**Background**

We are a glazing contractor. Our own crews run our machines and we pay for their repairs. Heavy facade panes are now set with a crane or by many hands, often where a crane can't reach. We need a battery-powered, walk-behind glazing robot with eight vacuum cups that takes a pane from a rack, carries it in and holds it in the opening.

**Goals**

- Lift 800 kg retracted and 400 kg extended.
- Extended, hold the pane's face 2,000 mm ahead of the machine's front; retracted, 700 mm.
- Set an upright 400 kg pane with its centre 4,000 mm above the floor.
- Turn the pane to any angle in its own plane, even if 400 kg is gripped 150 mm off centre. Face it up to 80° to either side.
- For the final fit, move the pane's centre at 25 mm/s or slower, and shift the machine's front 60 mm each way without driving.
- Travel empty at 3.5 km/h or more.

**Constraints**

- Pass openings 1,100 mm wide without a pane.
- On level ground, standing on its wheels alone, don't tip at 125% of the rated load.
- Mass without pane: 1,600 kg.
- 24 V supply, 3,200 W installed for travel and lifting, charged from 230 V.
- If vacuum is lost at any one point, the pane stays held and the crew is warned. Without power, the pane can still be lowered.
- Batteries and sliding wear parts can be replaced on site with hand tools.
- Work is outdoors, in dust and rain.
- 200 machines a year.
- The maker is a lifting-equipment builder with machining, sheet and plate work, welding, painting and assembly. Its regular suppliers cover castings, forgings, mouldings, gears, heat treatment, hydraulics and electronics.

---

**What the pane does to the machine**

At full reach the boom is level and the cup lips stand 4,375 mm ahead of the steering axis. That is 2,495 mm past the front axle. A 400 kg pane there tips with 400 × 2.495 = 998 kg·m. It also loads the boom pivot with 3,924 N × 4.25 m = 16.7 kN m, before the boom's own weight. This case sizes the tail and the sliding sections. The 800 kg case, with 995 mm of overhang, sizes the grip, the wrist and, with 7,848 N × 2.75 m = 21.6 kN m at the pivot, the lift.

**Main choices**

| Choice | Taken | Rejected, and why |
|---|---|---|
| Stability | Ten tail plates, about 600 kg, centred near x = 275 | Legs alone: without the plates' 600 × 1.605 = 963 kg·m, about 165 kg would tip it on its wheels |
| Boom | Three sections, strokes 800 and 700 | Two sections: 1,500 of stroke plus 410 of overlap needs 1,910, and the base is 1,670 long |
| Tilt | Ram, rocker and curved link on a 97 mm crank | Ram straight on the crank: over 135° its arm falls to 38%, so 67 mm at the ends needs a 175 mm crank |
| Swing and turn | Self-locking worm gear motors | Rams: they can't turn endlessly, and on a plain crank their arm falls to zero at the ends of a 180° swing |

Four folding legs with jacks remain as extra support on poor ground.

**Sliding sections that hang on their tails**

The base is a plate box. Tubes of 130 × 110 × 5 and 100 × 80 × 6 slide in it. Each mouth has a steel roller below, and each tail has nylon pads.

Fully out, the last section's tail pads lie 605 mm behind their roller. The pane alone loads them with 3,924 × 1,795 / 605 = 11.6 kN. With the head and section I estimate 16 kN, or 9.0 kN m where the roller's track begins, 565 mm ahead of the pads. On a section modulus of about 52 cm³ that is some 175 MPa, in S355. The pads strain the middle tube's roof more, to an estimated 240 MPa.

The rollers would press hard on plain tube, so they run on 5 mm strips of wear steel. Shims set 0.5 mm of play at each pad, because tubes vary.

**A lift with one ram**

A 70/40 ram with 640 stroke stands on the centre line. At 54° it is 1,567 mm long between pins. Even if all of that were 40 mm rod, it would buckle at 106 kN; at 185 bar it pushes 71 kN. A counterbalance valve holds the boom. A red knob opens its lowering valve by cable, without power.

**Forces at each axis**

| Axis | Needed | Available |
|---|---|---|
| Travel, 2% rolling drag, 800 kg | 0.02 × 2,560 × 9.81 × 0.15 = 75 N m | 150 rated, 450 peak |
| Side shift | 0.15 × 20 kN = 3 kN | 14.5 kN |
| Lift, −15° | 166 bar extended, 174 retracted (estimates) | Switch at 170 and 185 bar |
| First telescope, pane's share | 0.2 × 26.7 + 3.2 = 8.5 kN | 37 kN out, 19 in |
| Second telescope | 0.2 × 16 + 3.2 = 6.4 kN, plus head and section weight | 37 kN out, 24 in |
| Tilt | 400 kg: 3.0 kN m; 800 kg: 5.4 | 59.7 kN × 67 to 126 mm = 4.0 to 7.5 |
| Swing, axis level | 3,924 × 0.325 + head 200 = 1,480 N m | 380 × 63/14 × 0.95 = 1,620 |
| Turn, 150 mm off centre | 3,924 × 0.15 = 589 N m | 245 × 60/17 × 0.95 = 820 |

The head turns on a crossed roller bearing with a static rating of 76.8 kN. An 800 kg pane loads it with about 7.8 + 2 × 1.06/0.147 = 22 kN.

**Holding glass with half the vacuum**

The eight 300 mm cups form two circuits of four, so one leak leaves four. They are placed crosswise, so either four are centred on the frame. Each circuit has its own pump, tank, check valve and fuse. Inside its lip a cup has 0.063 m². At −60 kPa, four cups pull 15.2 kN. With an assumed friction of 0.5 they carry 7.6 kN on an upright pane: 1.9 times 400 kg, but only 0.97 times 800 kg.

**Pieces for 200 machines a year**

At this volume laser-cut plate and stock tube need no moulds or patterns. Bearing and pin seats are bored after welding, so distortion doesn't matter to them.

| Pieces | Material | Process and what it asks |
|---|---|---|
| Chassis, mast, base boom, wrist, yoke | S355 | Laser-cut, welded; flat plates, turned sleeves |
| Sliding sections, ladder frame, legs | S355 tube | Sawn, drilled, welded |
| Cup arms | S355, 4 mm | Folded channel, closed by a lid against twisting |
| Roller tracks, tilt link | Wear steel 450 HB | Laser-cut; welded with low-hydrogen wire |
| Pins, boom rollers | 42CrMo4 | Turned; pins also hardened and ground |
| Sector and pinions; ring gear | 42CrMo4; C45 | Hobbed, induction hardened |
| Axle guide bars | C45 | Turned, ground, chromed |
| Pads | PA6 | Milled from plate |
| Sheets of hood, nose, gear guard and control box | DC01, 2 mm | Laser-cut; some rolled or folded |
| Ballast | S235, 50 mm | Flame-cut |
| Ducts | S235 tube | Sawn, plated |

Drive unit, wheels, rams, power pack, valves, gear motors, cups, bearings and electrical units are bought.

**Hoses and wires across six moving joints**

The first telescope's hoses run up inside the mast. Lines for the boom's front end and the head rise behind it in two sleeves and run through a duct on each side of the boom. They turn into drag chains and leave at the collar. Recoil lines follow the last section. A rotary union carries both vacuum circuits through the turning bearing, so nothing winds up.

**Building it and opening it again**

The axle, drive and steering go into the welded chassis first. The ballast follows before any boom goes up. Then come the lift ram, plant and electrics, the nested boom, its ducts and drag chains, the wrist and cup frame, the lines, and last the covers and legs. Six screws free the hood. With leads and straps off, the batteries lift straight out.

**Check against the brief**

The larger cups on a wider frame, the stronger swing gear motor, the hand pump for the tilt, the sealed cable glands and the wheeled stand called for below are still missing from the model that follows and must be worked out before its release.

| Target | Verdict |
|---|---|
| 400 kg extended | Not shown: the estimated 166 bar is only 4 bar below the overload switch at −15°. The weights of boom and head, and from them the switch's setting, are to be worked out before release |
| 800 kg retracted | Not shown: an estimated 174 bar against 185, and that only facing ahead and with the boom not below −15°. At the steepest boom, tilt can't raise a pane laid back beyond −75° to the boom, and at −15° it can't raise one past about +30°. Question to the buyer: are 800 kg panes needed in these poses? If so, a larger lift ram and a stronger tilt drive must be designed |
| Reach 2,000 / 700 mm | Met: 2,310 / 810 past the tyres with the legs folded, 2,234 / 734 past the front legs set out, and up to 20 less once the gripping lips flatten. These legs lock at 54° from straight ahead. At 51° their tips would stand 955 × (cos 51° − cos 54°) − 30 × (sin 54° − sin 51°) = 39 mm further forward, and the retracted reach would be missed by 4 mm, and by up to 24 with the lips flat |
| Centre at 4,000 mm | Met: 4,515, upright at 54° |
| Any angle, 150 mm off centre | Met: up to 209 mm at 400 kg |
| Face 80° each way | Met at 400 kg: 90°, with 2,350 N m at the motor's current limit against 1,480. Missed at 800 kg: with the axis level it takes 7,848 × 0.325 + 200 = 2,750 N m, so the swing needs a stronger gear motor |
| 25 mm/s | Met: about 20 at worst, lowering at 54° |
| 60 mm shift | Met: 75 |
| 3.5 km/h | Met: 4.0 |
| 1,100 mm opening | Met: 954 over leg bracket and tyre at full side shift, cup frame swung edge-on |
| 125% without tipping | Met by estimate: tips at 550 kg extended, against 500. The lifting test must bypass the overload switch; sideways tipping is to be tested |
| 1,600 kg | Missed: about 1,760. Taking the excess out of the ballast would bring tipping down to about 450 kg. Question to the buyer: is the extra mass acceptable, or rather 450 / 1.25 = 360 kg extended, and less with the larger cups called for below? |
| 24 V, 3,200 W, 230 V charging | Met: 1,200 + 2,000 W, charger on board |
| Vacuum lost at one point | 400 kg met at the assumed friction, though 1.9 times is just short of the trade's twice; wet glass to be tested. 800 kg upright missed at −60 kPa. The alarm sounds at that level. To hold twice 800 kg, as the trade asks, each cup needs 2 × 7,848 / (4 × 0.5 × 60,000) = 0.131 m² inside its lip, about 410 mm across. That takes a wider frame, and the cups alone gain about 16 × (0.131 / 0.063 − 1) = 17 kg, where 15 kg use up the 4 bar below the overload switch: it must be set higher, and tipping and swing worked out again |
| Lowering without power | Met for the boom, by the red knob. The tilt stays locked, so an upright pane lowered from 54° to −15° leans 69° forward; a hand pump to right it isn't in the model yet and is to be worked out |
| Site replacement | Batteries and mouth pads met, but the two upper pads come out only once the second telescope's ram is lifted off. The axle's bushes are met too: pressed in, they couldn't be drawn from their seats by hand, so they are solid ones that slide in behind screwed rings. With the front on its jacks and an axle end off, ring and bush slide out over the bar. Tail pads missed: their section must be drawn out. For them the machine needs a wheeled stand that carries section and head, so that the crew can draw them out by hand. Its load, height and footing are to be worked out, and the drawing out is to be tried on site |
| Dust and rain | To be tested, once sealed cable glands replace the control box's three open grommets, which let dust in |

At full reach with 400 kg, only about 200 kg stays on the drive wheel, which is also the braked one. The crew should travel with the boom in and extend it only on level ground: at an assumed friction of 0.5 the brake then holds on a slope of 0.5 × 200 / 2,160 = 4.6% at most. While a pane is gripped, the safety board locks the drive unless the sensors show both telescopes in.

design.py (build123d, millimetres) builds the pieces and their assembly, and ends with product, the parts list, where each made piece names the folder of its shop programs. Its other words: bodies: what moves as one, the first standing still; joins: how the copies of a body hold; joints: a tree, each at 0 in the pose drawn; stops: copies that meet at the end of a range; loops: pins that close a linkage; couples: gears, screws, belts and cables; rolls: how it runs on the floor; springs: their two ends; cables: drawn only; order: each copy with the way it comes from, and how far; show: about six seconds of the product at work; along: threaded on before the wire is fixed; carries: the load of its use; yearly: how many are made in a year; spec: the ratings, loads, sizes and flows of such a product; turn: leaves its place by turning; drives: what moves each axis; tools: tool points with their payload. Part 1 of 6:

FILE: design.py
"""Walk-behind glazing robot: 800 kg retracted, 400 kg extended, eight vacuum cups."""

import math
from contextlib import contextmanager

from build123d import *


# ---- Pose, degrees
BOOM_ANGLE, TILT_ANGLE, SWING_ANGLE, TURN_ANGLE = 52.5, -4, 19.5, 9

# ---- Fits and threads
RUN = 0.04  # off a pin that runs in a bush
HUB_PRESS, STEER_PRESS = 0.02, 0.04  # off the seats of the outer rings: ball bearings M7, taper rollers P7
PIN_PLAY, WELD_PLAY, PAD_PLAY = 0.2, 0.3, 0.5  # along a pin and round a loose one; round a welded sleeve; at a wear pad
SETTING = 1  # on a hole whose part is set, then screwed tight
PITCH = {3: 0.5, 4: 0.7, 5: 0.8, 6: 1, 8: 1.25, 10: 1.5, 12: 1.75, 16: 2, 20: 2.5}
CLEAR = {3: 3.4, 4: 4.5, 5: 5.5, 6: 6.6, 8: 9, 10: 11, 12: 13.5, 16: 17.5, 20: 22}
G14, G14_PITCH = 13.157, 1.337  # ISO 228 G1/4
PIN_HEAD = 5
SENSOR_D, SENSOR_PITCH, SENSOR_L, SENSOR_GAP = 12, 1, 55, 2  # inductive switches M12 x 1

# ---- Chassis: x forward from the steering axis, z up from the floor
TAIL_X, FRONT_X, BELLY_X, NOSE_X = -75, 1648, 480, 2010
FLOOR_Z, FLOOR_TOP, FLOOR_T = 115, 135, 12  # the walls' lower edge, and the floor behind it
BODY_Y, SIDE_T = 276, 5
INNER_Y = BODY_Y - SIDE_T
BEAM_Y, BEAM_T = 64, 15  # inner face, thickness
BEAM_OUT, BEAM_MID = BEAM_Y + BEAM_T, BEAM_Y + BEAM_T / 2
TAIL_LOW, TAIL_TOP, TAIL_T = 347, 535, 10
DECK_Z, DECK_T, DECK_X = 359, 6, (1100, 1400)  # equipment deck
BULKHEAD_T, REAR_WALL_T, REAR_WALL_AT = 10, 5, 134  # the rear wall stands this far ahead of the mast's axis
WALL_SLOT, WALL_SLOT_AT, BEAM_WAY, BULKHEAD_WAY = (116, 50), (150, 665), (1205, 300), 310  # cable ways
BALLAST_T, BALLAST_PLATES, BALLAST_EYE_X = 50, 5, 275
BALLAST_LOW, BALLAST_STEP, BALLAST_TOP = 170, 328, 525
BALLAST_BOLTS, BALLAST_HOLE, BALLAST_BOSS_D, BALLAST_SLEEVE_L = ((-25, 428), (290, 428)), 46, 45, 22
BALLAST_OUT = BEAM_OUT + BALLAST_PLATES * BALLAST_T
WALL_SCREWS, WALL_HOLES = ((670, 565), (860, 305)), ((685, 435), (770, 435))
DRILL_WAY, KEY_WAY = 50, 20  # in the left wall, in line with the lift ram's foot pin; over each drive screw

# ---- Mast
PIVOT, MAST_LEAN = (125, 1510), 13.4
MAST_R, MAST_LENGTH, MAST_T, MAST_WEB_T, MAST_WEB_X = 95, 1250, 10, 8, 82
PIVOT_PIN, SLEEVE_D, MAST_SLEEVE_L = 40, 70, 125
HOSE_BRACKET_Z, HOSE_EYE, HOSE_EYE_D, HOSE_BRACKET_T = -470, (-150, 35), 44, 5  # along the mast; behind its axis and to each side, inboard of the control box
HOLSTER_Z, TRANSMITTER = -650, (72, 45, 210)  # on the mast's left side

# ---- Hood and nose
CROWN_X, CROWN_Z, CROWN_R = 700, 638, 1830  # the hood's lower edge runs level to here, then on this radius
HOOD_X, HOOD_T, HOOD_LAP = 460, 2, 25
BAND_H, SLOPE_RISE, SLOPE_RUN = 38, 37, 70
HOOD_TOP_Y = BODY_Y + HOOD_T - SLOPE_RUN
HOOD_SCREW_X, HOOD_SCREW_UP = (492, 855, 1612), 12
HOOD_SLOT_X, HOOD_SLOT_W, TRIM_W, TRIM_T = 725, 100, 12, 3
NOSE_Y, NOSE_TOP, NOSE_KNEE_X, NOSE_DROP, NOSE_LOW = 145, 410, 1770, 283, 228
NOSE_SCREW_X, NOSE_SCREW_Z = 1710, 245

# ---- Front axle and side shift
AXLE_X, TYRE_D, TYRE_W, RIM_D, TRACK_Y = 1880, 370, 120, 230, 345
AXLE_Z = TYRE_D / 2
SHIFT, BAR_D, BAR_X, BAR_SPIGOT, GUIDE_L = 75, 50, 75, 40, 240
GUIDE_D, GUIDE_BUSH, WIPER, GUIDE_RING_T, GUIDE_PCD = 80, (60, 40), (60, 7), 10, 70  # each bush slides in behind a screwed ring, which carries the wiper
END_Y, END_T, BAR_WASHER_T = 225, 20, 15
SHIFT_Z, SHIFT_FLANGE_T, SHIFT_BOLTS, SHIFT_CAP_T = 255, 25, (70, 44), 28
STUB_D, HUB_D, HUB_Y, HUB_L, HUB_FLANGE_Y, HUB_FLANGE_T, WHEEL_PCD = 35, 90, 300, 90, 352, 12, 122
HUB_BEARING = (35, 72, 17)  # 6207-2RS
RIM_T = 6

# ---- Drive and steering
DRIVE_D, DRIVE_W, DRIVE_TOP, DRIVE_PCD = 300, 125, 318, 130
STEER_D, STEER_FLANGE_T, STEER_TUBE_D, STEER_TUBE_Z = 50, 12, 110, (342, 550)
STEER_BEARING = (50, 90, 21.75)  # 30210
STEER_SEATS = (344, 548)  # backs of the two inner rings
STEER_FITS = (STEER_D + 0.02, STEER_D - 0.03)  # the lower ring is pressed on; the upper one slides, to set the play
STEER_TOP, STEER_HUB_D, STEER_HUB_TOP, STEER_CAP_T = 616, 72, 640, 10
KEY_W, KEY_H, KEY_L, KEY_Z, KEY_DEPTH = 14, 9, 56, 583, 5.5  # DIN 6885 A
FINGER_W, FINGER_Z, STOP_D, PEG_D, PEG_Y = 20, 560, 16, 20, 68
TILLER_PIN, TILLER_W, TILLER_FOLD = (-43, 725), 40, 45
FOOT_LEAN, FOOT_L, FOOT_HEEL, TILLER_LEAN, TILLER_L = 44, 132, 35, 9.5, 476
EAR_Y, EAR_T, TILLER_SCREW_Z, TILLER_SIDE_SCREW, TILLER_PIN_D = 20.5, 8, (-45, -20), 70, 16
TILLER_WIRE, TILLER_COIL_R, TILLER_COILS, TILLER_PITCH, TILLER_PRELOAD = 8, 24, 7, 8.5, 20  # return spring: 13 N m upright, 43 folded
TILLER_LEGS, TILLER_PEG_AT, TILLER_PEG_D, ARBOR_D, ARBOR_L = (45, 115), 105, 14, 35, 78
TILLER_HEAD_Y, THROTTLE_T, TILLER_KEYS, TILLER_KEY_LEAN = 48, 16, ((-17, 98), (0, 108)), 20
TILLER_SENSOR = (64, 23.5)  # radius and fold at which it faces the foot: the drive is free from 5 to 42 degrees

# ---- Legs
LEG_W, LEG_WALL, LEG_Z, LEG_HEEL, LEG_PIN, LEG_PLATE_T, LEG_BACK_T = 60, 8, 126, 30, 25, 15, 15
LEG_PLATE_X, LEG_CORNER = (1388, 1635), 12  # hot-finished tube, EN 10210
RIB_X, RIB_T, RIB_TOP = 1385, 15, LEG_Z + LEG_W + 1 + LEG_PLATE_T  # ties the two brackets together, as the bulkhead does at their front
REAR_LEG, FRONT_LEG = ((1470, -335), 770, 76), ((1555, -400), 925, 126)  # right side: pivot, reach, swing from folded
LEG_STOP_R, LEG_LOCK_R, LOCK_D, LEG_ROOT = 36, 62, 12, 85  # the leg is solid up to its root
JACK_FOOT, JACK_TOP, JACK_STOWED = 45, 250, 60

# ---- Boom: x along it from the pivot, z square to it
AXIS_V, GAP = 184, 10  # the sections' common centre line; room for pads between them
BOOM_TAIL, BOOM_MOUTH, BOOM_Y, BOOM_T, BOOM_INSIDE = -150, 1520, 65, 8, 150
BOOM_OUT, BOOM_TOP, BOOM_EDGE = BOOM_Y + BOOM_T, AXIS_V + BOOM_INSIDE / 2 + BOOM_T, 5
BOOM_END_T, BOSS_D, BOSS_T, BOSS_SCREWS = 12, 135, 10, (84, 0)
LIFT_ARM, LIFT_FOOT, LIFT_PIN, LIFT_CLOSED = 465, (710, 350), 35, 943
LIFT_RANGE, LIFT_SENSOR_R, SENSOR_ARM_T = (-30, 54), 130, 5  # a sensor ends the lift 15 mm before the ram's stroke does
LUG_EYE, LUG_BAR, LUG_T, LUG_SCREW = (410, 410), 35, 10, (410, 332)
GUIDE_ROD_D, GUIDE_ROD_Y, GUIDE_ROD_V, GUIDE_ROD_U, GUIDE_POST_U = 12, 35, 300, (420, 1500), (430, 1300)
BIG_PAD, BIG_PAD_U, BIG_COVER, COVER_T = (130, 70), 1415, (180, 120), 4
SMALL_PAD, SMALL_PAD_U, SMALL_COVER = (60, 50), 2460, (90, 80)
PAD_R, TAIL_PAD, TAIL_PAD_SCREWS, TAIL_PAD_IN, PAD_WEAR = 8, (80, 50), 48, 50, 2.5
WIDE_PAD, SHIM_T = (80, 90), 2  # each pad's shim is picked from 0.5 to 4 thick, to leave PAD_PLAY in the tubes as they come
LONG_PAD, LONG_PAD_IN = (120, 56), 70  # over and under the fly section's tail, as wide as its flat
TRACK_T, MID_TRACK_U, FLY_TRACK_U = 5, (1420, 2340), (2415, 3205)  # bright strips under the sections, on which the rollers run
ROLLER_D, ROLLER_PIN, BOOM_ROLLER_U, MID_ROLLER_U = 50, 25, 1460, 2455
MID_U, MID_H, MID_W, MID_WALL, MID_END_T = (1000, 2410), 130, 110, 5, 10
FLY_U, FLY_H, FLY_W, FLY_WALL = (1780, 3345), 100, 80, 6  # fully out, its tail pads lie 605 behind the roller
COLLAR_U, CHEEK_T = (2365, 2510), 12
FLY_TRUNNION, FLY_EYE_U, TRUNNION_D, CAP_D, CAP_T, CAP_BOLTS = (2425, 328), 3265, 30, 90, 14, (60, 35)
CAP_SPIGOT = 46
MID_SENSOR, FLY_SENSOR, SENSOR_TAB_T = (197, 30), (2522, 300), 6  # each sees its section when that is right in: under the boom, and on the collar's left
HOME_GAP = PAD_PLAY + PAD_WEAR  # in front of these two
MID_RAM_BOLTS, MID_ROD_BOLTS = (90, 70), (54, 54)
RAM_LUG_T, RAM_PIN_AT, RAM_FLOAT, RAM_PORT_AT = 20, 35, 3, 83  # the inner ram's foot floats this far each way on its pin
DUCT_U, DUCT_V, DUCT_W, DUCT_H, DUCT_TAB_U, DUCT_TAB_T, DUCT_SCREW_V = (245, 1235), 165, 70, 50, (335, 1125), 10, 118
DUCT_SCREWS = [(295 + 215 * k, -13) for k in range(5)]  # on its face, from its centre line
DUCT_Y = BOOM_OUT + DUCT_TAB_T + DUCT_W / 2
CHAIN_H, CHAIN_W, CHAIN_PITCH, CHAIN_R, CHAIN_TAB = 44, 62, 46, 135, 40
CHAIN_FIXED_U, CHAIN_BEND_U, CHAIN_END = 1170, 1065, (2350, 262)
DUCT_WALL, ANCHOR_PAD_T = 3, 8

# ---- Rams: bore, rod, tube, stroke
LIFT_RAM, MID_RAM, FLY_RAM, TILT_RAM, SHIFT_RAM = (70, 40, 85, 640), (50, 35, 60, 800), (50, 30, 60, 700), (70, 30, 78, 275), (40, 25, 50, 2 * SHIFT)
PISTON, OIL_BAR = 40, 200
OVERLOAD_BAR = (170, 185)  # with a telescope out, and with both in; at boom angle -15 the rated loads lift on 166 and 174
OVERLOAD_AT, LOWERING_AT, LOWERING_L = (60, 30, 125), (60, 30, 90), 15  # on the lift ram's valve
FLY_PORTS, TILT_PORTS = ((43, -45), (43, -850)), ((59, -360), (73, -65))  # seats of the hose fittings, over and along each barrel
BANJO_EYE, BANJO_L = 18, 44

# ---- Tilt linkage, along the boom
TILT_AXIS, ROCKER_AXIS, TILT_TRUNNION = (3635, 110), (3425, 156), (3205, 452)
CRANK, ROCKER_L, LINK_L, LINK_BOW, LINK_W, LINK_T = (31, 92), 267, 347, 65, 54, 15
TILT_PIN, ROCKER_PIN, KNUCKLE_PIN, TILT_CLOSED = 35, 25, 22, 118
WRIST_Y, LINK_Y, TILT_RANGE = 27, 11, (-95, 40)
DIMPLE_D, DIMPLE_DEEP = 6.5, 2  # for the set screws in the knuckle pins

# ---- Wrist, swing and rotation
KINGPIN_X, KINGPIN_D, WRIST_DECK_Z, WRIST_DECK_T, SOLE_Z, SOLE_T = 290, 40, 34, 15, -60, 20
MODULE, GEAR_TEETH, PINION_TEETH, BACKLASH, GEAR_T, SECTOR = 4, 60, 17, 0.2, 25, 111
CENTRES = MODULE * (GEAR_TEETH + PINION_TEETH) / 2
SECTOR_TEETH, SWING_TEETH, SWING_SHIFT = 63, 14, 0.3  # on the same centres; the pinion's profile is shifted out, the sector's in
SWING_SHAFT, SWING_BOLTS, SWING_WORM, SWING_HUB_D = 28, [(x, y) for x in (-50, 104) for y in (-48, 48)], (63, 50), 46
SWING_LIMIT, SWING_STOP = 90, 92  # where a sensor cuts the motor, and where steel meets steel
SWING_PEG_D, SWING_PEG_AT, SWING_SENSOR, SENSOR_WINDOW, SPRING_PIN = 30, 90, (66, 14), 24, (12, 35)
MOTOR_Z, MOTOR_END, MOTOR_W, MOTOR_SPAN = 34, 184, 76, (58, 176)  # the motor on the first worm stage
GEARBOX_SHAFT, GEARBOX_SPIGOT, GEARBOX_BOLTS, GEARBOX_WORM = 25, 80, [(x, y) for x in (-48, 95) for y in (-48, 48)], (55, 45)
PINION_HUB, PINION_FACE, PINION_AT = 25, 23, 21  # hub length, face width, distance from the gearbox's flange: the teeth pass 2 under the yoke plate
TURN_HUB, TURN_HUB_D, TURN_PINION_AT, PINION_SCREW_AT = 23, 40, 20, 4  # this hub points outward and is the pinion's second journal
BRIDGE_T, BRIDGE_UP, BRIDGE_POST_D, BRIDGE_POSTS = 12, 36, 25, [(s * 60, -CENTRES - 15) for s in (-1, 1)]
POST_D, POST_H, POST_SPIGOT, JOURNAL_L = 48, 38, 40, 22  # the swing pinion's second bearing
SHIELD, SHIELD_T, SHIELD_X, WEB_X = (95, 106), 4, 70, 86
YOKE_R, YOKE_T, YOKE_Z, YOKE_X = 128, 15, (5, -40), 132
GUARD_R, GUARD_T, GUARD_DEEP, GUARD_LOW = 130, 2, 51, -222
RING_BEARING, RING_SPLIT, RING_PCD, RING_HOLES, RING_SUNK = (90, 210, 25), 147, (112, 187), 12, 9  # crossed roller bearing RU148
RING_SPACER_D, RING_SPACER_T, RING_SPIGOT, RING_GEAR_T = 130, 32, 6, 28
FACE_SEAT, GEAR_SEAT, PLATE_SEAT = 1, 3, 2  # depths of the machined seats
PILOT_PLAY, RING_PLAY = 0.04, 0.15  # on the diameter of a small pilot, and of those at the ring bearing
UNION_D, UNION_L, UNION_FLANGE, UNION_PCD, UNION_ROTOR, UNION_PORT = 50, 34, (84, 5), 72, (36, 29.4), 10
CENTRE_T, FIXTURE_SPAN = 12, (280, 200)  # four holes hold the welded frame while the bearing's seat is milled
RING_X = YOKE_T - FACE_SEAT + RING_SPACER_T  # from the back of the yoke's face
FRAME_X = YOKE_X + RING_X + RING_BEARING[2] - PLATE_SEAT + CENTRE_T

# ---- Cup frame: x toward the pane, y along the ladder
TUBE, TUBE_WALL, LADDER_Z, RUNG_Y = 50, 3, 160, (210, 435)
CUP_D, CUP_Y, CUP_Z = 300, (210, 610), 400
ARM_T, ARM_TIP, SCOOP_R, SCOOP_DEEP, ARM_HOLES, ARM_HOLE_D = 4, 80, 122, 22, ((-135, 30), (-85, 30)), 11
ARM_ROOT, ARM_LID_END = CUP_Z - LADDER_Z - TUBE / 2, 72  # from the cup's axis
CLAMP_T, CLAMP_BOLTS = 8, (60, 70)
STEM_D, STEM_L, STEM_THREAD, CUP_FLOAT = 20, 50, 16, 12  # ISO 7379 shoulder screw
CUP_SLEEVE_D, CUP_COLLAR = 28, (40, 4)
CUP_HUB_Z = STEM_L - CUP_COLLAR[1]
CUP_BACK_D, CUP_BACK_Z, CUP_LIP, CUP_PORT = 165, 68, 112, 52
SPRING_D, SPRING_WIRE, SPRING_COILS, SPRING_FREE = 34, 2.5, 4, 58
MANIFOLD_Z, MANIFOLD_SCREWS = 52, 96

# ---- Control box
BOX_X, BOX_Z, BOX, BOX_DEEP, BOX_T, RIM_W, BOX_RIM_T = 305, 902, 300, 146, 2, 18, 5
GASKET_T, LID_GAP, SPACER_D = 3, 2, 10  # the foam is squeezed by a third
BOX_BOLTS = [(x, z) for x in (-45, 45) for z in (-525, -725)]  # on the mast
LID_SCREWS = [(x, z) for x in (-141, 141) for z in (-141, 0, 141)]
PANEL_HOLE, GROMMET_HOLE, GROMMET_X, GROMMET_Z = 22.5, 40, (-85, -30, 25), 100
TOP_DEVICES = {"Stop button": (62, 105), "Aerial": (105, 55)}
REAR_DEVICES = {"Override key": (-110, 40), "Key switch": (-45, 40), "Display": (20, 105), "Alarm": (20, 45), "Gauge A": (100, 108), "Gauge B": (100, 40)}
ISOLATOR_AT, ISOLATOR_HOLE, ISOLATOR_SCREWS = (-52, 100), 45, (52, 52)
ISOLATOR_BODY, ISOLATOR_STUDS, STUD_L, STUD_LUG = (70, 30), (36, 36), 20, 5  # behind the wall: four studs M8, and the height of a lug on them
BOARD_T, BOARD_EDGE, STANDOFF, HEADER_H = 1.6, 5, 12, 12
BOARD_AT = {"Vacuum board": (-60, 35), "Motor board": (-60, -55), "Valve board": (70, -85), "Safety board": (65, 10)}
BOARD_SIZE = {**dict.fromkeys(BOARD_AT, (120, 80)), "Safety board": (120, 100)}
PLUGS = {  # pin 1 of each header, from its board's top left corner
    "Vacuum board": {"supply": (13.5, 72), "pump A": (26, 74), "pump B": (52, 74), "release": (75.5, 74), "switch A": (15.5, 6.5), "Safety board": (27.3, 6.5), "switch B": (42, 6.5),
                     "receiver": (67.5, 6.5), "Key switch": (101.5, 14.8), "Stop button": (101.5, 24.8), "contactor coil": (101.5, 34.8), "Display": (101.5, 44.8)},
    "Motor board": {"supply": (56, 73), "swing limiter": (14.5, 59), "turn limiter": (68.5, 59), "receiver": (47.3, 6.5), "sensors": (16, 6.5), "Safety board": (80, 6.5), "enable": (96, 6.5),
                    "swing motor": (29.5, 45), "turn motor": (83.5, 45)},
    "Valve board": {"supply": (112, 27), "receiver": (30.6, 6.5), "solenoids": (30.6, 74)},
    "Safety board": {"Vacuum board": (16, 6.5), "Gauge A": (36, 6.5), "Gauge B": (61, 6.5), "Alarm": (87, 6.5),
                     "receiver": (12, 78), "sensors": (42, 78), "Override key": (66.5, 78), "release": (86, 78),
                     "Motor board": (16, 94), "overload switch": (30.5, 94), "rails": (50, 94), "release valves": (95, 94)}}
LIMITER, LIMITER_SCREWS, LIMITER_AT = (100, 54), (90, 44), {"swing": (-40, 106), "turn": (65, 92)}
RADIO_Z, RADIO_SCREWS = 45, (90, 50)

# ---- Under the hood
BATTERY, BATTERY_X, BATTERY_Y, BATTERY_RODS, BATTERY_POLE = (410, 175, 215), 835, 179, 446, (165, 55)
BATTERY_PLAY = 6  # cases are sold to 2 mm either way
PACK_X, PACK_Y, PACK_SCREWS = 1150, 175, [(x, y) for x in (20, 140) for y in (-78, 78)]
PUMP_X, PUMP_Y, PUMP_SCREWS = (1195, 1515), -175, (150, 110)
TANK_D, TANK_WALL, TANK_L, TANK_X, TANK_BASE_T, TANK_CAP_T, TANK_PORT_R = 110, 3, 320, 945, 6, 12, 30
TANK_PITCH, TANK_SCREWS = 135, (256, 96)
CHARGER, CHARGER_X, CHARGER_SCREWS = (230, 110, 75), 1235, (256, 80)  # on the floor, between the beams
LOWERING_KNOB = (215, 590)  # in the left rear wall, ahead of the boom's foot and over the ballast
INLET_AT, EARTH_X, LUG_SHEET = (1075, 520), 1040, 1  # in the left wall; on the left beam
DECK_SCREWS = [(x, y) for x in (1120, 1380) for y in (-BEAM_MID, BEAM_MID)]
DECK_UNITS = {"Valve bank": ((1280, 175), (200, 50)), "Controller": ((1205, -180), (160, 110)), "Main contactor": ((1350, -215), (66, 0)),
              "Pump controller": ((1334, -113), (56, 124)), "Fuse holder": ((1185, 0), (110, 0)), "Control fuse": ((1185, -45), (110, 0)),
              "Lead fuses": ((1185, 38), (110, 0)), "Converter": ((1325, 0), (100, 0))}  # centre, screw spacing
PUMP_STUDS, PUMP_PLUG_Y = {"B+": -40, "B-": -12, "M-": 16}, 40  # along the pump controller
VALVE_X = {"tilt": -70, "fly": -35, "mid": 0, "lift": 35, "shift": 70}


# ---------------------------------------------------------------- drawing aids
X, Y, Z = Vector(1, 0, 0), Vector(0, 1, 0), Vector(0, 0, 1)
UP = (Align.CENTER, Align.CENTER, Align.MIN)
CUT = Mode.SUBTRACT


def polar(r, angle, about=(0, 0)):
    return about[0] + r * math.cos(math.radians(angle)), about[1] + r * math.sin(math.radians(angle))


def bearing_of(a, b):
    return math.degrees(math.atan2(b[1] - a[1], b[0] - a[0]))


def corners(size, about=(0, 0)):
    return sorted({(about[0] + i * size[0] / 2, about[1] + k * size[1] / 2) for i in (-1, 1) for k in (-1, 1)})


def circle_of(pcd, count, start=0):
    return [polar(pcd / 2, start + 360 * k / count) for k in range(count)]


def aim(point, way, across=None):
    return Location(Plane(origin=point, x_dir=across, z_dir=way))


def belt(*nodes):
    """An outline drawn anticlockwise round corners (x, y) and circles (x, y, r); a negative r is a hollow."""
    nodes = [(*n, 0)[:3] for n in nodes]
    after = nodes[1:] + nodes[:1]
    ways = [bearing_of(a, b) + math.degrees(math.asin((a[2] - b[2]) / math.dist(a[:2], b[:2]))) for a, b in zip(nodes, after)]
    edges = []
    for k, (a, b) in enumerate(zip(nodes, after)):
        turn = (ways[k] - ways[k - 1]) % 360 - 360 * (a[2] < 0)
        if a[2]:
            edges.append(Edge.make_three_point_arc(*(polar(a[2], ways[k] - 90 - turn * f, a) for f in (1, 0.5, 0))))
        edges.append(Edge.make_line(polar(a[2], ways[k] - 90, a), polar(b[2], ways[k] - 90, b)))
    return Face(Wire(edges))


def holes(points, d):
    with Locations(*points):
        Circle(d / 2, mode=CUT)


def window(at, size, r=PAD_R):
    with Locations(at):
        RectangleRounded(*size, r, mode=CUT)


def boss(point, way, d, length, mode=Mode.ADD):
    with Locations(aim(point, way)):
        Cylinder(d / 2, length, align=UP, mode=mode)


def bore(point, way, d, depth):
    boss(point, way, d, depth, CUT)


def block(x, y, z, mode=Mode.ADD):
    with Locations((min(x), min(y), min(z))):
        Box(abs(x[1] - x[0]), abs(y[1] - y[0]), abs(z[1] - z[0]), align=Align.MIN, mode=mode)


def tapped(point, way, m, depth):
    """A blind thread, drilled three pitches deeper."""
    core, deep = m - PITCH[m], depth + 3 * PITCH[m]
    bore(point, way, m, depth)
    bore(point, way, core, deep)
    with Locations(aim(Vector(point) + Vector(way).normalized() * deep, way)):
        Cone(core / 2, 0, 0.3 * core, align=UP, mode=CUT)


def lead_in(builder, size=1.0):
    """Chamfers the round edges at both ends of a turned piece."""
    rounds = builder.edges().filter_by(GeomType.CIRCLE).group_by(Axis.Z)
    chamfer(rounds[0] + rounds[-1], size)


def folded(path, t, r):
    """The section of a folded sheet: its outer face follows the path, the metal lies on the left, r is the inner radius."""
    def side(off, radius):
        ways = [bearing_of(a, b) for a, b in zip(path, path[1:])]
        nodes = [polar(off, ways[0] + 90, path[0])]
        for point, a, b in zip(path[1:], ways, ways[1:]):
            half = (b - a) % 360 / 2
            nodes.append((*polar((r + t) / math.cos(math.radians(half)), a + half + 90, point), radius))
        return nodes + [polar(off, ways[-1] + 90, path[-1])]
    return belt(*side(0, r + t), *side(t, -r)[::-1])


def gear_outline(teeth, shift=0):
    """Involute teeth at 20 degrees, the first on +x."""
    pitch = MODULE * teeth / 2
    base, tip, root = pitch * math.cos(math.radians(20)), pitch + (1 + shift) * MODULE, pitch - (1.25 - shift) * MODULE
    involute = lambda r: math.degrees(math.tan(a := math.acos(min(base / r, 1))) - a)
    half = lambda r: 90 / teeth - math.degrees((BACKLASH / 2 - shift * MODULE * math.tan(math.radians(20))) / pitch) + involute(pitch) - involute(r)
    low = max(base, root)
    foot = half(low) * low / root
    edges = []
    for k in range(teeth):
        middle, step = 360 * k / teeth, 360 / teeth
        for s in (-1, 1):
            edges.append(Edge.make_three_point_arc(*(polar(r, middle + s * half(r)) for r in (low, (2 * low + tip) / 3, tip))))
            if low > root:
                edges.append(Edge.make_line(polar(root, middle + s * foot), polar(low, middle + s * half(low))))
        edges.append(Edge.make_three_point_arc(*(polar(tip, middle + s * half(tip)) for s in (-1, 0, 1))))
        edges.append(Edge.make_three_point_arc(*(polar(root, middle + a) for a in (foot, step / 2, step - foot))))
    return Face(Wire.combine(edges)[0])


def crown(x):
    """Height of the hood's lower edge."""
    return CROWN_Z - CROWN_R + math.sqrt(CROWN_R ** 2 - max(x - CROWN_X, 0) ** 2)


def crown_line(x0, x1, up):
    Line((x0, CROWN_Z + up), (CROWN_X, CROWN_Z + up))
    ThreePointArc(*((x, crown(x) + up) for x in (CROWN_X, (CROWN_X + x1) / 2, x1)))


def wall_x(z):
    """The rear face of the leaning rear wall."""
    return PIVOT[0] + (PIVOT[1] - z) * math.tan(math.radians(MAST_LEAN)) + REAR_WALL_AT / math.cos(math.radians(MAST_LEAN))


def on_mast(x, z):
    return polar(x, MAST_LEAN, polar(z, 90 + MAST_LEAN, PIVOT))


def knuckle(tilt):
    """Where the crank pin and the rocker's knuckle lie at this tilt."""
    crank = polar(math.hypot(*CRANK), bearing_of((0, 0), CRANK) + tilt, TILT_AXIS)
    span = math.dist(ROCKER_AXIS, crank)
    opening = math.degrees(math.acos((ROCKER_L ** 2 + span ** 2 - LINK_L ** 2) / (2 * ROCKER_L * span)))
    return crank, polar(ROCKER_L, bearing_of(ROCKER_AXIS, crank) + opening, ROCKER_AXIS)


def deck_screws(name):
    return corners(DECK_UNITS[name][1])


def board_screws(name, about=(0, 0)):
    return corners([side - 2 * BOARD_EDGE for side in BOARD_SIZE[name]], about)


HOOD_SCREWS = [(x, crown(x) + HOOD_SCREW_UP) for x in HOOD_SCREW_X]
HOOD_TOP = BAND_H + SLOPE_RISE
BOOM_ROLLER, MID_ROLLER = (BOOM_ROLLER_U, AXIS_V - TRACK_T - (MID_H + ROLLER_D) / 2), (MID_ROLLER_U, AXIS_V - TRACK_T - (FLY_H + ROLLER_D) / 2)
BIG_COVER_SCREWS = [(x, y) for x in (-78, 0, 78) for y in (-48, 0, 48) if x or y]
BIG_PAD_SCREWS, SMALL_COVER_SCREWS = corners((88, 44)), corners((76, 66))
TILLER_STOPS = [polar(TILLER_W / 2 + STOP_D / 2, 180 + lean, polar(along, 90 + lean, TILLER_PIN)) for lean, along in ((FOOT_LEAN, -27), (FOOT_LEAN + TILLER_FOLD, 35))]
TILLER_PEG, TILLER_EYE = polar(TILLER_PEG_AT, 90 + FOOT_LEAN, TILLER_PIN), polar(TILLER_SENSOR[0], 90 + FOOT_LEAN + TILLER_SENSOR[1], TILLER_PIN)
SECTOR_BOLTS, SECTOR_PINS = ([polar(RING_PCD[1] / 2, a) for a in angles] for angles in ((90, 135, 180, 225, 270), (112.5, 247.5)))
INNER_HOLES, OUTER_HOLES = (circle_of(pcd, RING_HOLES, 180 / RING_HOLES) for pcd in RING_PCD)
GEAR_SCREWS = OUTER_HOLES[::RING_HOLES // 2]  # two hold the gear on the bearing; the others pass through the centre plate too
FRAME_SCREWS = [p for p in OUTER_HOLES if p not in GEAR_SCREWS]
BOX_HOLES = [(x - BOX_X, z - BOX_Z) for x, z in (on_mast(*p) for p in BOX_BOLTS)]
STANDOFFS = [p for name, at in BOARD_AT.items() for p in board_screws(name, at)] + [p for at in LIMITER_AT.values() for p in corners(LIMITER_SCREWS, at)]
LIFT_SENSOR = polar(LIFT_SENSOR_R, MAST_LEAN - 90 + math.degrees(math.asin(MAST_R / LIFT_SENSOR_R)) - LIFT_RANGE[1])  # it leaves the mast's front edge at the top of the lift
CHAIN_START = (CHAIN_FIXED_U, DUCT_V + DUCT_H / 2 + CHAIN_H / 2)
CHAIN_CENTRE = (CHAIN_BEND_U, CHAIN_START[1] + CHAIN_R)
CHAIN_SLOPE = bearing_of(CHAIN_CENTRE, CHAIN_END) - math.degrees(math.asin(CHAIN_R / math.dist(CHAIN_CENTRE, CHAIN_END)))
CHAIN_SCREWS = [(CHAIN_H / 2 + CHAIN_TAB / 2, y) for y in (-18, 18)]  # from the end link's pin


# ---------------------------------------------------------------- shapes that several pieces share
def flat_bar(length, width, t, pierced=(), d=0):
    with BuildPart() as plate:
        with BuildSketch():
            Rectangle(length, width)
            if pierced:
                holes(pierced, d)
        extrude(amount=t)
    return plate.part


def disc(d, hole, t, bolts=(), bolt_d=0):
    with BuildPart() as plate:
        with BuildSketch():
            Circle(d / 2)
            Circle(hole / 2, mode=CUT)
            if bolts:
                holes(bolts, bolt_d)
        extrude(amount=t)
    return plate.part


def round_bar(d, length):
    with BuildPart() as bar:
        Cylinder(d / 2, length, align=UP)
    return bar.part


def box_tube(w, h, wall, length, corner=None):
    corner = corner or 2 * wall
    with BuildPart() as tube:
        with BuildSketch():
            RectangleRounded(w, h, corner)
            RectangleRounded(w - 2 * wall, h - 2 * wall, corner - wall, mode=CUT)
        extrude(amount=length)
    return tube.part


def sleeve(d, hole, length, edge=1.0):
    with BuildPart() as tube:
        Cylinder(d / 2, length, align=UP)
        Cylinder(hole / 2, length, align=UP, mode=CUT)
        lead_in(tube, edge)
    return tube.part


def pin_thread(d):
    return 10 if d > 30 else 8


def headed_pin(d, grip):
    """The head bears at z = 0; a washer is screwed to the other end."""
    with BuildPart() as pin:
        boss((0, 0, 0), -Z, d + 10, PIN_HEAD)
        boss((0, 0, 0), Z, d - RUN, grip + PIN_PLAY)
        lead_in(pin)
        tapped((0, 0, grip + PIN_PLAY), -Z, pin_thread(d), 2 * pin_thread(d))
    return pin.part


# ---------------------------------------------------------------- chassis and mast
def make_floor():
    with BuildPart() as floor:
        with BuildSketch():
            with Locations((BELLY_X, 0)):
                Rectangle(FRONT_X - BULKHEAD_T - BELLY_X, 2 * INNER_Y, align=(Align.MIN, Align.CENTER))
            holes(corners((BATTERY_RODS, 2 * BATTERY_Y), (BATTERY_X, 0)) + corners(TANK_SCREWS, (TANK_X, 0)), 8)
            holes([(PACK_X + x, PACK_Y + y) for x, y in PACK_SCREWS], 8)
            holes([p for x in PUMP_X for p in corners(PUMP_SCREWS, (x, PUMP_Y))], 8)
            holes(corners(CHARGER_SCREWS, (CHARGER_X, 0)), 6)
        extrude(amount=FLOOR_T)
    return floor.part


def make_beam():
    under = NOSE_TOP - HOOD_T
    with BuildPart() as beam:
        with BuildSketch():
            add(belt((TAIL_X, TAIL_TOP), (TAIL_X, TAIL_LOW), (130, TAIL_LOW - 260, -260), (385, 175), (BELLY_X, FLOOR_TOP), (NOSE_X - 30, FLOOR_TOP), (NOSE_X, 165),
                     (NOSE_X, NOSE_DROP - 12), (1900, 310), (1770, 310), (1750, under), (1670, under), (1660, 300), (1560, 300), (DECK_X[1] + 20, DECK_Z),
                     (860, DECK_Z), (520, TAIL_TOP)))
            holes(BALLAST_BOLTS, BALLAST_BOSS_D + WELD_PLAY)
            holes([LIFT_FOOT], LIFT_PIN)
            holes(corners((2 * BAR_X, 0), (AXLE_X, AXLE_Z)), GUIDE_D + WELD_PLAY)
            holes([(AXLE_X, SHIFT_Z)], SHIFT_RAM[2] + 2)
            holes(corners(SHIFT_BOLTS, (AXLE_X, SHIFT_Z)), 8)
            holes([BEAM_WAY], 60)
            with Locations((RIB_X + RIB_T / 2, FLOOR_TOP)):
                Rectangle(RIB_T + WELD_PLAY, 2 * (RIB_TOP - FLOOR_TOP + WELD_PLAY), mode=CUT)
        extrude(amount=BEAM_T)
        for x in sorted({EARTH_X, *(x for x, _ in DECK_SCREWS)}):
            tapped((x, DECK_Z, BEAM_T / 2), -Y, 6, 14)
        tapped((NOSE_SCREW_X, under, BEAM_T / 2), -Y, 6, 14)
        tapped((NOSE_X, NOSE_SCREW_Z, BEAM_T / 2), -X, 6, 14)
    return beam.part


def make_leg_rib():
    return flat_bar(2 * INNER_Y, RIB_TOP - FLOOR_TOP, RIB_T)


def tail_plate(front, half):
    with BuildPart() as plate:
        with BuildSketch():
            with Locations((TAIL_X, 0)):
                Rectangle(front - TAIL_X, 2 * half, align=(Align.MIN, Align.CENTER))
            Circle((STEER_TUBE_D + WELD_PLAY) / 2, mode=CUT)
            for angle in (45, 135):  # the drive screws and their key pass beside the tube
                SlotCenterToCenter(DRIVE_PCD, KEY_WAY, rotation=angle, mode=CUT)
        extrude(amount=TAIL_T)
    return plate.part


def make_tail_deck():
    return tail_plate(245, BEAM_OUT)


def make_tail_sole():
    return tail_plate(120, BEAM_Y)


def make_tail_wall():
    return flat_bar(2 * BEAM_Y, TAIL_TOP - TAIL_LOW - TAIL_T, TAIL_T)


def make_steering_tube():
    low, high = STEER_TUBE_Z
    _, outer, width = STEER_BEARING
    with BuildPart() as tube:
        Cylinder(STEER_TUBE_D / 2, high - low, align=UP)
        bore((0, 0, 0), Z, outer - 10, high - low)
        bore((0, 0, 0), Z, outer - STEER_PRESS, STEER_SEATS[0] + width - low)
        bore((0, 0, high - low), -Z, outer - STEER_PRESS, high - STEER_SEATS[1] + width)
        lead_in(tube)
    return tube.part


def make_steering_peg():
    return round_bar(PEG_D, 28)


def make_mast_side():
    with BuildPart() as side:
        with BuildSketch():
            add(belt((-MAST_R, -MAST_LENGTH), (MAST_R, -MAST_LENGTH), (0, 0, MAST_R)))
            Circle((SLEEVE_D + WELD_PLAY) / 2, mode=CUT)
            holes(BOX_BOLTS, 8)
        extrude(amount=MAST_T)
    return side.part


def make_mast_web():
    return flat_bar(2 * (BEAM_Y - MAST_T), MAST_LENGTH - 20, MAST_WEB_T)


def make_hose_bracket():
    root, half = -MAST_WEB_X - MAST_WEB_T, BEAM_Y - MAST_T - 10
    eyes = corners((0, 2 * HOSE_EYE[1]), (HOSE_EYE[0], 0))
    with BuildPart() as bracket:
        with BuildSketch():
            add(belt((root, -half), (root, half), (*eyes[1], HOSE_EYE_D / 2 + 8), (*eyes[0], HOSE_EYE_D / 2 + 8)))
            holes(eyes, HOSE_EYE_D)
        extrude(amount=HOSE_BRACKET_T)
    return bracket.part


def make_mast_sleeve():
    return sleeve(SLEEVE_D, PIVOT_PIN + 4, MAST_SLEEVE_L)


def make_guide_sleeve():
    with BuildPart() as tube:
        Cylinder(GUIDE_D / 2, GUIDE_L, align=UP)
        bore((0, 0, 0), Z, BAR_D + 2, GUIDE_L)
        for z, way in ((0, Z), (GUIDE_L, -Z)):
            bore((0, 0, z), way, GUIDE_BUSH[0] + PILOT_PLAY, GUIDE_BUSH[1])
        lead_in(tube, 0.5)
        for z, way in ((0, Z), (GUIDE_L, -Z)):
            for p in circle_of(GUIDE_PCD, 3):
                tapped((*p, z), way, 5, 12)
    return tube.part


def make_guide_ring():  # holds the bush in its sleeve; the wiper sits in its outer face
    with BuildPart() as ring:
        add(disc(GUIDE_D, BAR_D + 2, GUIDE_RING_T, circle_of(GUIDE_PCD, 3), CLEAR[5]))
        bore((0, 0, GUIDE_RING_T), -Z, *WIPER)
    return ring.part


def make_bulkhead():
    top = crown(FRONT_X)
    with BuildPart() as wall:
        with BuildSketch():
            with Locations((0, FLOOR_Z)):
                Rectangle(2 * INNER_Y, top - FLOOR_Z, align=(Align.CENTER, Align.MIN))
            with Locations((-BEAM_MID, FLOOR_Z), (BEAM_MID, FLOOR_Z)):
                Rectangle(BEAM_T + WELD_PLAY, 300 - FLOOR_Z, align=(Align.CENTER, Align.MIN), mode=CUT)
            holes([(0, BULKHEAD_WAY)], 60)
        extrude(amount=BULKHEAD_T)
    return wall.part


def up_wall(z):
    """The way up the leaning rear wall, from the floor to this height."""
    return (z - FLOOR_TOP) / math.cos(math.radians(MAST_LEAN))


def rear_wall(*panel_holes):
    top = CROWN_Z + HOOD_TOP - 6
    with BuildPart() as wall:
        with BuildSketch():
            add(belt((BEAM_OUT, 0), (INNER_Y, 0), (INNER_Y, up_wall(top - SLOPE_RISE + 3)), (HOOD_TOP_Y, up_wall(top)), (BEAM_OUT, up_wall(top))))
            with Locations((WALL_SLOT_AT[0], up_wall(WALL_SLOT_AT[1]))):
                SlotOverall(*WALL_SLOT, mode=CUT)
            for y, z in panel_holes:
                holes([(y, up_wall(z))], PANEL_HOLE)
        extrude(amount=REAR_WALL_T)
    return wall.part


def make_rear_wall():
    return rear_wall()


def make_left_rear_wall():
    return rear_wall(LOWERING_KNOB)


def side_wall(*pierced):
    top, ledge = CROWN_Z + HOOD_LAP, BALLAST_LOW - 2
    with BuildPart() as wall:
        with BuildSketch():
            with BuildLine():
                Polyline((wall_x(top), top), (wall_x(ledge), ledge), (425, ledge), (425, 145), (BELLY_X, FLOOR_Z), (FRONT_X, FLOOR_Z), (FRONT_X, crown(FRONT_X) + HOOD_LAP))
                crown_line(wall_x(top), FRONT_X, HOOD_LAP)
            make_face()
            holes(HOOD_SCREWS, 5)
            for points, d in pierced:
                holes(points, d)
        extrude(amount=SIDE_T)
    return wall.part


def make_right_wall():
    return side_wall((WALL_SCREWS, 6), (WALL_HOLES, CLEAR[8]))


def make_left_wall():
    return side_wall(([INLET_AT], PANEL_HOLE), ([LIFT_FOOT], DRILL_WAY))


def make_ballast():
    front = lambda z: wall_x(z) - 3
    with BuildPart() as plate:
        with BuildSketch():
            with BuildLine():
                Polyline((368, BALLAST_LOW), (front(BALLAST_LOW), BALLAST_LOW), (front(510), 510), (482, BALLAST_TOP), (TAIL_X, BALLAST_TOP), (TAIL_X, BALLAST_STEP), (150, BALLAST_STEP))
                RadiusArc((150, BALLAST_STEP), (368, BALLAST_LOW), 240)
            make_face()
            holes(BALLAST_BOLTS, BALLAST_HOLE)
        extrude(amount=BALLAST_T)
        tapped((BALLAST_EYE_X, BALLAST_TOP, BALLAST_T / 2), -Y, 10, 20)
    return plate.part


def make_ballast_boss():  # a stud on which the plates hang before they are clamped; a pair is welded in with a plate as the jig
    length = BALLAST_OUT - BEAM_Y - BALLAST_SLEEVE_L - 2
    with BuildPart() as stud:
        Cylinder(BALLAST_BOSS_D / 2, length, align=UP)
        lead_in(stud)
        tapped((0, 0, length), -Z, 16, 35)
    return stud.part


def make_ballast_sleeve():
    with BuildPart() as cap:
        boss((0, 0, 0), Z, 58, 5)
        boss((0, 0, 0), -Z, BALLAST_BOSS_D, BALLAST_SLEEVE_L)
        bore((0, 0, 5), -Z, CLEAR[16], BALLAST_SLEEVE_L + 5)
        bore((0, 0, 5), -Z, 26, 16)
        lead_in(cap)
    return cap.part


# ---------------------------------------------------------------- hood and nose
def make_hood_top():
    with BuildPart() as top:
        with BuildSketch(Plane.XZ):
            centre, outer = (CROWN_X, CROWN_Z + HOOD_TOP - CROWN_R), CROWN_R
            end = 90 - math.degrees(math.asin((FRONT_X - CROWN_X) / outer))
            with BuildLine():
                for r in (outer, outer - HOOD_T):
                    Line((HOOD_X, centre[1] + r), (CROWN_X, centre[1] + r))
                    CenterArc(centre, r, end, 90 - end)
                Line((HOOD_X, centre[1] + outer), (HOOD_X, centre[1] + outer - HOOD_T))
                Line(polar(outer, end, centre), polar(outer - HOOD_T, end, centre))
            make_face()
        extrude(amount=HOOD_TOP_Y, both=True)
        with BuildSketch(Plane.XY.offset(CROWN_Z)):
            with Locations((HOOD_X, 0)):
                SlotCenterToCenter(2 * (HOOD_SLOT_X - HOOD_X), HOOD_SLOT_W)
        extrude(amount=2 * HOOD_TOP, mode=CUT)
    return top.part


def slope_section(x, side):
    """The four corners of the hood's slope where it leaves the band at x."""
    foot = Vector(x, side * (BODY_Y + HOOD_T), crown(x) + BAND_H)
    rise = Vector(0, -side * SLOPE_RUN, SLOPE_RISE)
    along = Vector(crown(x) - CROWN_Z + CROWN_R, 0, -max(x - CROWN_X, 0))
    inward = along.cross(rise).normalized() * side * HOOD_T
    foot += rise.normalized() * 0.1  # an open corner seam at each edge
    rise -= rise.normalized() * (0.1 + HOOD_T * SLOPE_RISE / rise.length / along.normalized().X)
    return [foot, foot + rise, foot + rise + inward, foot + inward]


def hood_slope(side):
    stations = [CROWN_X + (FRONT_X - CROWN_X) * k / 10 for k in range(11)]
    with BuildPart() as slope:
        sections = [Face(Wire.make_polygon(slope_section(x, side))) for x in stations]
        loft(sections)
        extrude(sections[0], amount=CROWN_X - HOOD_X, dir=-X)
    return slope.part


def make_right_hood_slope():
    return hood_slope(-1)


def make_left_hood_slope():
    return hood_slope(1)


def make_hood_band():
    top = BAND_H - HOOD_T - 0.1
    with BuildPart() as band:
        with BuildSketch():
            with BuildLine():
                crown_line(wall_x(CROWN_Z), FRONT_X, 0)
                crown_line(HOOD_X, FRONT_X, top)
                Line((wall_x(CROWN_Z), CROWN_Z), (HOOD_X, CROWN_Z + top))
                Line((FRONT_X, crown(FRONT_X)), (FRONT_X, crown(FRONT_X) + top))
            make_face()
            holes(HOOD_SCREWS, CLEAR[5] + SETTING)
        extrude(amount=HOOD_T)
    return band.part


def make_hood_front():
    low, half = crown(FRONT_X), BODY_Y + HOOD_T
    with BuildPart() as front:
        with BuildSketch():
            add(belt((-half, low - 10), (half, low - 10), (half, low + BAND_H), (HOOD_TOP_Y, low + HOOD_TOP), (-HOOD_TOP_Y, low + HOOD_TOP), (-half, low + BAND_H)))
        extrude(amount=HOOD_T)
    return front.part


NOSE_LINE = ((NOSE_X + HOOD_T, NOSE_LOW), (NOSE_X + HOOD_T, NOSE_DROP), (NOSE_KNEE_X, NOSE_TOP), (FRONT_X + 3, NOSE_TOP))


def make_nose_top():
    with BuildPart() as top:
        with BuildSketch(Plane.XZ):
            add(folded(NOSE_LINE, HOOD_T, 2))
        extrude(amount=NOSE_Y - HOOD_T, both=True)
        for y in (-BEAM_MID, BEAM_MID):
            bore((NOSE_SCREW_X, y, NOSE_TOP), -Z, CLEAR[6], HOOD_T)
            bore((NOSE_X, y, NOSE_SCREW_Z), X, CLEAR[6], HOOD_T)
    return top.part


def make_nose_side():
    with BuildPart() as side:
        with BuildSketch():
            add(belt(*NOSE_LINE, (FRONT_X + 3, NOSE_LOW), (AXLE_X - 18, NOSE_LOW), (AXLE_X, SHIFT_Z, -18), (AXLE_X + 18, NOSE_LOW)))
        extrude(amount=HOOD_T)
    return side.part


# ---------------------------------------------------------------- front axle
def make_guide_bar():
    half = END_Y + END_T - 0.5
    with BuildPart() as bar:
        Cylinder((BAR_D - 0.1) / 2, 2 * END_Y)  # before its chrome
        Cylinder((BAR_SPIGOT - 0.16) / 2, 2 * half)
        lead_in(bar)
        for s in (-1, 1):
            tapped((0, 0, s * half), -s * Z, 20, 40)
    return bar.part


def make_axle_plate():
    with BuildPart() as plate:
        with BuildSketch():
            add(belt((-BAR_X, 0, 42), (BAR_X, 0, 42), (0, SHIFT_Z - AXLE_Z, 30)))
            holes(corners((2 * BAR_X, 0)), BAR_SPIGOT)
            Circle((50 + WELD_PLAY) / 2, mode=CUT)
            holes([(0, SHIFT_Z - AXLE_Z)], CLEAR[12])
        extrude(amount=END_T)
    return plate.part


def make_stub_axle():
    seat, end = HUB_Y - END_Y, HUB_Y + HUB_L - END_Y - 0.5
    with BuildPart() as stub:
        boss((0, 0, 0), Z, 50, seat - 5)
        boss((0, 0, 0), Z, 44, seat)
        boss((0, 0, 0), Z, STUB_D, end)
        lead_in(stub)
        tapped((0, 0, end), -Z, 10, 20)
    return stub.part


def make_hub():
    _, outer, width = HUB_BEARING
    with BuildPart() as hub:
        Cylinder(HUB_D / 2, HUB_L, align=UP)
        bore((0, 0, 0), Z, outer - 7, HUB_L)
        bore((0, 0, 0), Z, outer - HUB_PRESS, width)
        bore((0, 0, HUB_L), -Z, outer - HUB_PRESS, width)
        lead_in(hub)
    return hub.part


def make_hub_flange():
    return disc(150, HUB_D + WELD_PLAY, HUB_FLANGE_T, circle_of(WHEEL_PCD, 6), 12)


def make_hub_spacer():
    return sleeve(45, STUB_D + 1, HUB_L - 2 * HUB_BEARING[2], 0.5)


def make_bar_washer():
    return disc(60, CLEAR[20], BAR_WASHER_T)


def make_large_end_washer():
    return disc(48, CLEAR[10], 5)


def make_small_end_washer():
    return disc(34, CLEAR[8], 4)


# ---------------------------------------------------------------- steering and tiller
def make_steering_shaft():
    top, shoulder = STEER_TOP - DRIVE_TOP, STEER_SEATS[0] - DRIVE_TOP
    with BuildPart() as shaft:
        boss((0, 0, 0), Z, 60, shoulder)
        boss((0, 0, 0), Z, STEER_FITS[0], shoulder + STEER_BEARING[2])
        boss((0, 0, 0), Z, STEER_FITS[1], top)
        lead_in(shaft)
        tapped((0, 0, top), -Z, 12, 30)
        with BuildSketch(Plane.YZ.offset(STEER_D / 2 - KEY_DEPTH)):
            with Locations((0, KEY_Z - DRIVE_TOP)):
                SlotOverall(KEY_L, KEY_W, rotation=90)
        extrude(amount=KEY_DEPTH, mode=CUT)
    return shaft.part


def make_steering_flange():
    return disc(154, 60 + WELD_PLAY, STEER_FLANGE_T, circle_of(DRIVE_PCD, 4, 45), CLEAR[10])

def make_steering_hub():
    length = STEER_HUB_TOP - STEER_SEATS[1]
    with BuildPart() as hub:
        boss((0, 0, 0), Z, 60, 4)
        boss((0, 0, 4), Z, 100, FINGER_Z - STEER_SEATS[1] - 4)
        boss((0, 0, 4), Z, STEER_HUB_D, length - 4)
        bore((0, 0, 0), Z, STEER_D + 0.03, length)
        lead_in(hub, 0.5)
        block((0, STEER_D / 2 + KEY_H - KEY_DEPTH + 0.3), (-KEY_W / 2, KEY_W / 2), (0, length), CUT)
    return hub.part


def make_steering_finger():
    with BuildPart() as finger:
        with BuildSketch():
            Rectangle(PEG_Y + 12, FINGER_W, align=(Align.MIN, Align.CENTER))
            Circle(STEER_HUB_D / 2 + 0.1, mode=CUT)
        extrude(amount=10)
    return finger.part


def make_steering_cap():
    return disc(80, CLEAR[12], STEER_CAP_T)


def make_tiller_ear():
    foot = STEER_HUB_TOP + STEER_CAP_T
    with BuildPart() as ear:
        with BuildSketch():
            add(belt((-26, foot), (26, foot), (*TILLER_PIN, 24), (*TILLER_EYE, 14), (*TILLER_STOPS[1], 16)))
            holes([TILLER_PIN], TILLER_PIN_D)
            holes([TILLER_EYE], SENSOR_D)
            holes(TILLER_STOPS, STOP_D + PIN_PLAY)
        extrude(amount=EAR_T)
    return ear.part


def make_tiller_stop():  # on the left it stands out, to anchor the spring
    return round_bar(STOP_D, 2 * (EAR_Y + EAR_T) + 2 * TILLER_WIRE)


def make_tiller_peg():
    return round_bar(TILLER_PEG_D, EAR_Y + EAR_T + ARBOR_L + TILLER_W / 2)


def make_tiller_pin():
    return headed_pin(TILLER_PIN_D, 2 * (EAR_Y + EAR_T) + ARBOR_L)


def make_spring_arbor():
    with BuildPart() as arbor:
        boss((0, 0, 0), Z, ARBOR_D, ARBOR_L)
        boss((0, 0, ARBOR_L), -Z, 2 * TILLER_COIL_R + 3, 4)
        bore((0, 0, 0), Z, TILLER_PIN_D + 0.5, ARBOR_L)
        lead_in(arbor)
    return arbor.part


def leg_root(pin, d, side):
    """The angle round the tiller's pivot at which a leg leaves the coil to lie against this pin."""
    reach = TILLER_COIL_R + (TILLER_WIRE + d) / 2
    return bearing_of(TILLER_PIN, pin) + side * math.degrees(math.acos(reach / math.dist(TILLER_PIN, pin)))


COIL_START = leg_root(TILLER_STOPS[1], STOP_D, 1)
COIL_TURN = 360 * TILLER_COILS + (leg_root(TILLER_PEG, TILLER_PEG_D, -1) - COIL_START) % 360
COIL_RISE = TILLER_PITCH * COIL_TURN / 360
LEG_ROOTS = [Vector(*polar(TILLER_COIL_R, COIL_START), 0), Vector(*polar(TILLER_COIL_R, COIL_START + COIL_TURN), -COIL_RISE)]
LEG_WAYS = [Vector(polar(1, COIL_START - 90)), Vector(polar(1, COIL_START + COIL_TURN + 90))]


def make_tiller_spring():
    with BuildPart() as spring:
        with Locations((0, 0, -COIL_RISE - TILLER_WIRE / 2)):
            add(disc(2 * TILLER_COIL_R + TILLER_WIRE, 2 * TILLER_COIL_R - TILLER_WIRE, COIL_RISE + TILLER_WIRE))
        for root, way, length in zip(LEG_ROOTS, LEG_WAYS, TILLER_LEGS):
            boss(root, way, TILLER_WIRE - 0.02, length)
    return spring.part


TILLER_MITRE = (FOOT_LEAN - TILLER_LEAN) / 2


def make_tiller_foot():
    with BuildPart() as foot:
        block((-TILLER_W / 2, TILLER_W / 2), (-TILLER_W / 2, TILLER_W / 2), (-FOOT_HEEL, FOOT_L + TILLER_W))
        split(bisect_by=Plane(Pos(0, 0, FOOT_L) * Rot(0, TILLER_MITRE, 0)), keep=Keep.BOTTOM)
        bore((0, -TILLER_W / 2, 0), Y, TILLER_PIN_D, TILLER_W)
        bore((0, -TILLER_W / 2, TILLER_PEG_AT), Y, TILLER_PEG_D, TILLER_W)
    return foot.part


def make_tiller_tube():
    with BuildPart() as tube:
        with Locations((0, 0, -TILLER_W)):
            add(box_tube(TILLER_W, TILLER_W, 3, TILLER_L + TILLER_W))
        split(bisect_by=Plane(Rot(0, -TILLER_MITRE, 0)), keep=Keep.TOP)
        for z in TILLER_SCREW_Z:
            bore((-TILLER_W / 2, 0, TILLER_L + z), X, CLEAR[8], 3)
        bore((0, -TILLER_W / 2, TILLER_SIDE_SCREW), Y, 5, TILLER_W)
        bore((TILLER_W / 2, 0, 50), -X, 16, 3)  # cable way
    return tube.part


# ---------------------------------------------------------------- legs
def make_leg_back():
    return flat_bar(LEG_PLATE_X[1] - LEG_PLATE_X[0], LEG_W + 2 + 2 * LEG_PLATE_T, LEG_BACK_T)


def leg_plate(slotted):
    back = -BODY_Y - LEG_BACK_T
    lock = lambda leg, angle: polar(LEG_LOCK_R, 180 + angle, leg[0])
    with BuildPart() as plate:
        with BuildSketch():
            add(belt((LEG_PLATE_X[0], back), (*lock(REAR_LEG, 0), 20), (*lock(REAR_LEG, REAR_LEG[2]), 24), (*lock(FRONT_LEG, FRONT_LEG[2]), 24), (LEG_PLATE_X[1], -400), (LEG_PLATE_X[1], back)))
            for leg in (REAR_LEG, FRONT_LEG):
                holes([leg[0]], LEG_PIN)
                holes([lock(leg, 0), lock(leg, leg[2])], LOCK_D + PIN_PLAY)
                if slotted:  # for the stop screw's head
                    SlotArc(Edge.make_three_point_arc(*(polar(LEG_STOP_R, 180 + a, leg[0]) for a in (0.3, leg[2] / 2, leg[2] - 0.3))), 13.4, mode=CUT)
        extrude(amount=LEG_PLATE_T)
    return plate.part


def make_leg_top_plate():
    return leg_plate(slotted=False)


def make_leg_bottom_plate():
    return leg_plate(slotted=True)


def make_leg_heel():
    """The pivot is the z axis, the leg runs along x."""
    with BuildPart() as heel:
        block((-LEG_HEEL, LEG_ROOT), (-LEG_W / 2, LEG_W / 2), (0, LEG_W))
        bore((0, 0, 0), Z, LEG_PIN, LEG_W)
        bore((LEG_LOCK_R, 0, 0), Z, LOCK_D + PIN_PLAY, LEG_W)
        tapped((LEG_STOP_R, 0, 0), Z, 8, 15)
    return heel.part


def leg_tube(reach):
    return box_tube(LEG_W, LEG_W, LEG_WALL, reach - LEG_ROOT - LEG_W / 2, LEG_CORNER)


def make_rear_leg():
    return leg_tube(REAR_LEG[1])


def make_front_leg():
    return leg_tube(FRONT_LEG[1])


def make_jack_block():
    with BuildPart() as nut:
        Box(LEG_W, LEG_W, LEG_W, align=UP)
        Hole(20 / 2)
    return nut.part


def make_leg_pin():
    return headed_pin(LEG_PIN, LEG_W + 2 + 2 * LEG_PLATE_T)


# ---------------------------------------------------------------- base boom
def pad_window(at):
    window(at, (BIG_PAD[0] + 0.6, BIG_PAD[1] + 0.6))
    holes([(at[0] + x, at[1] + y) for x, y in BIG_COVER_SCREWS], 8)
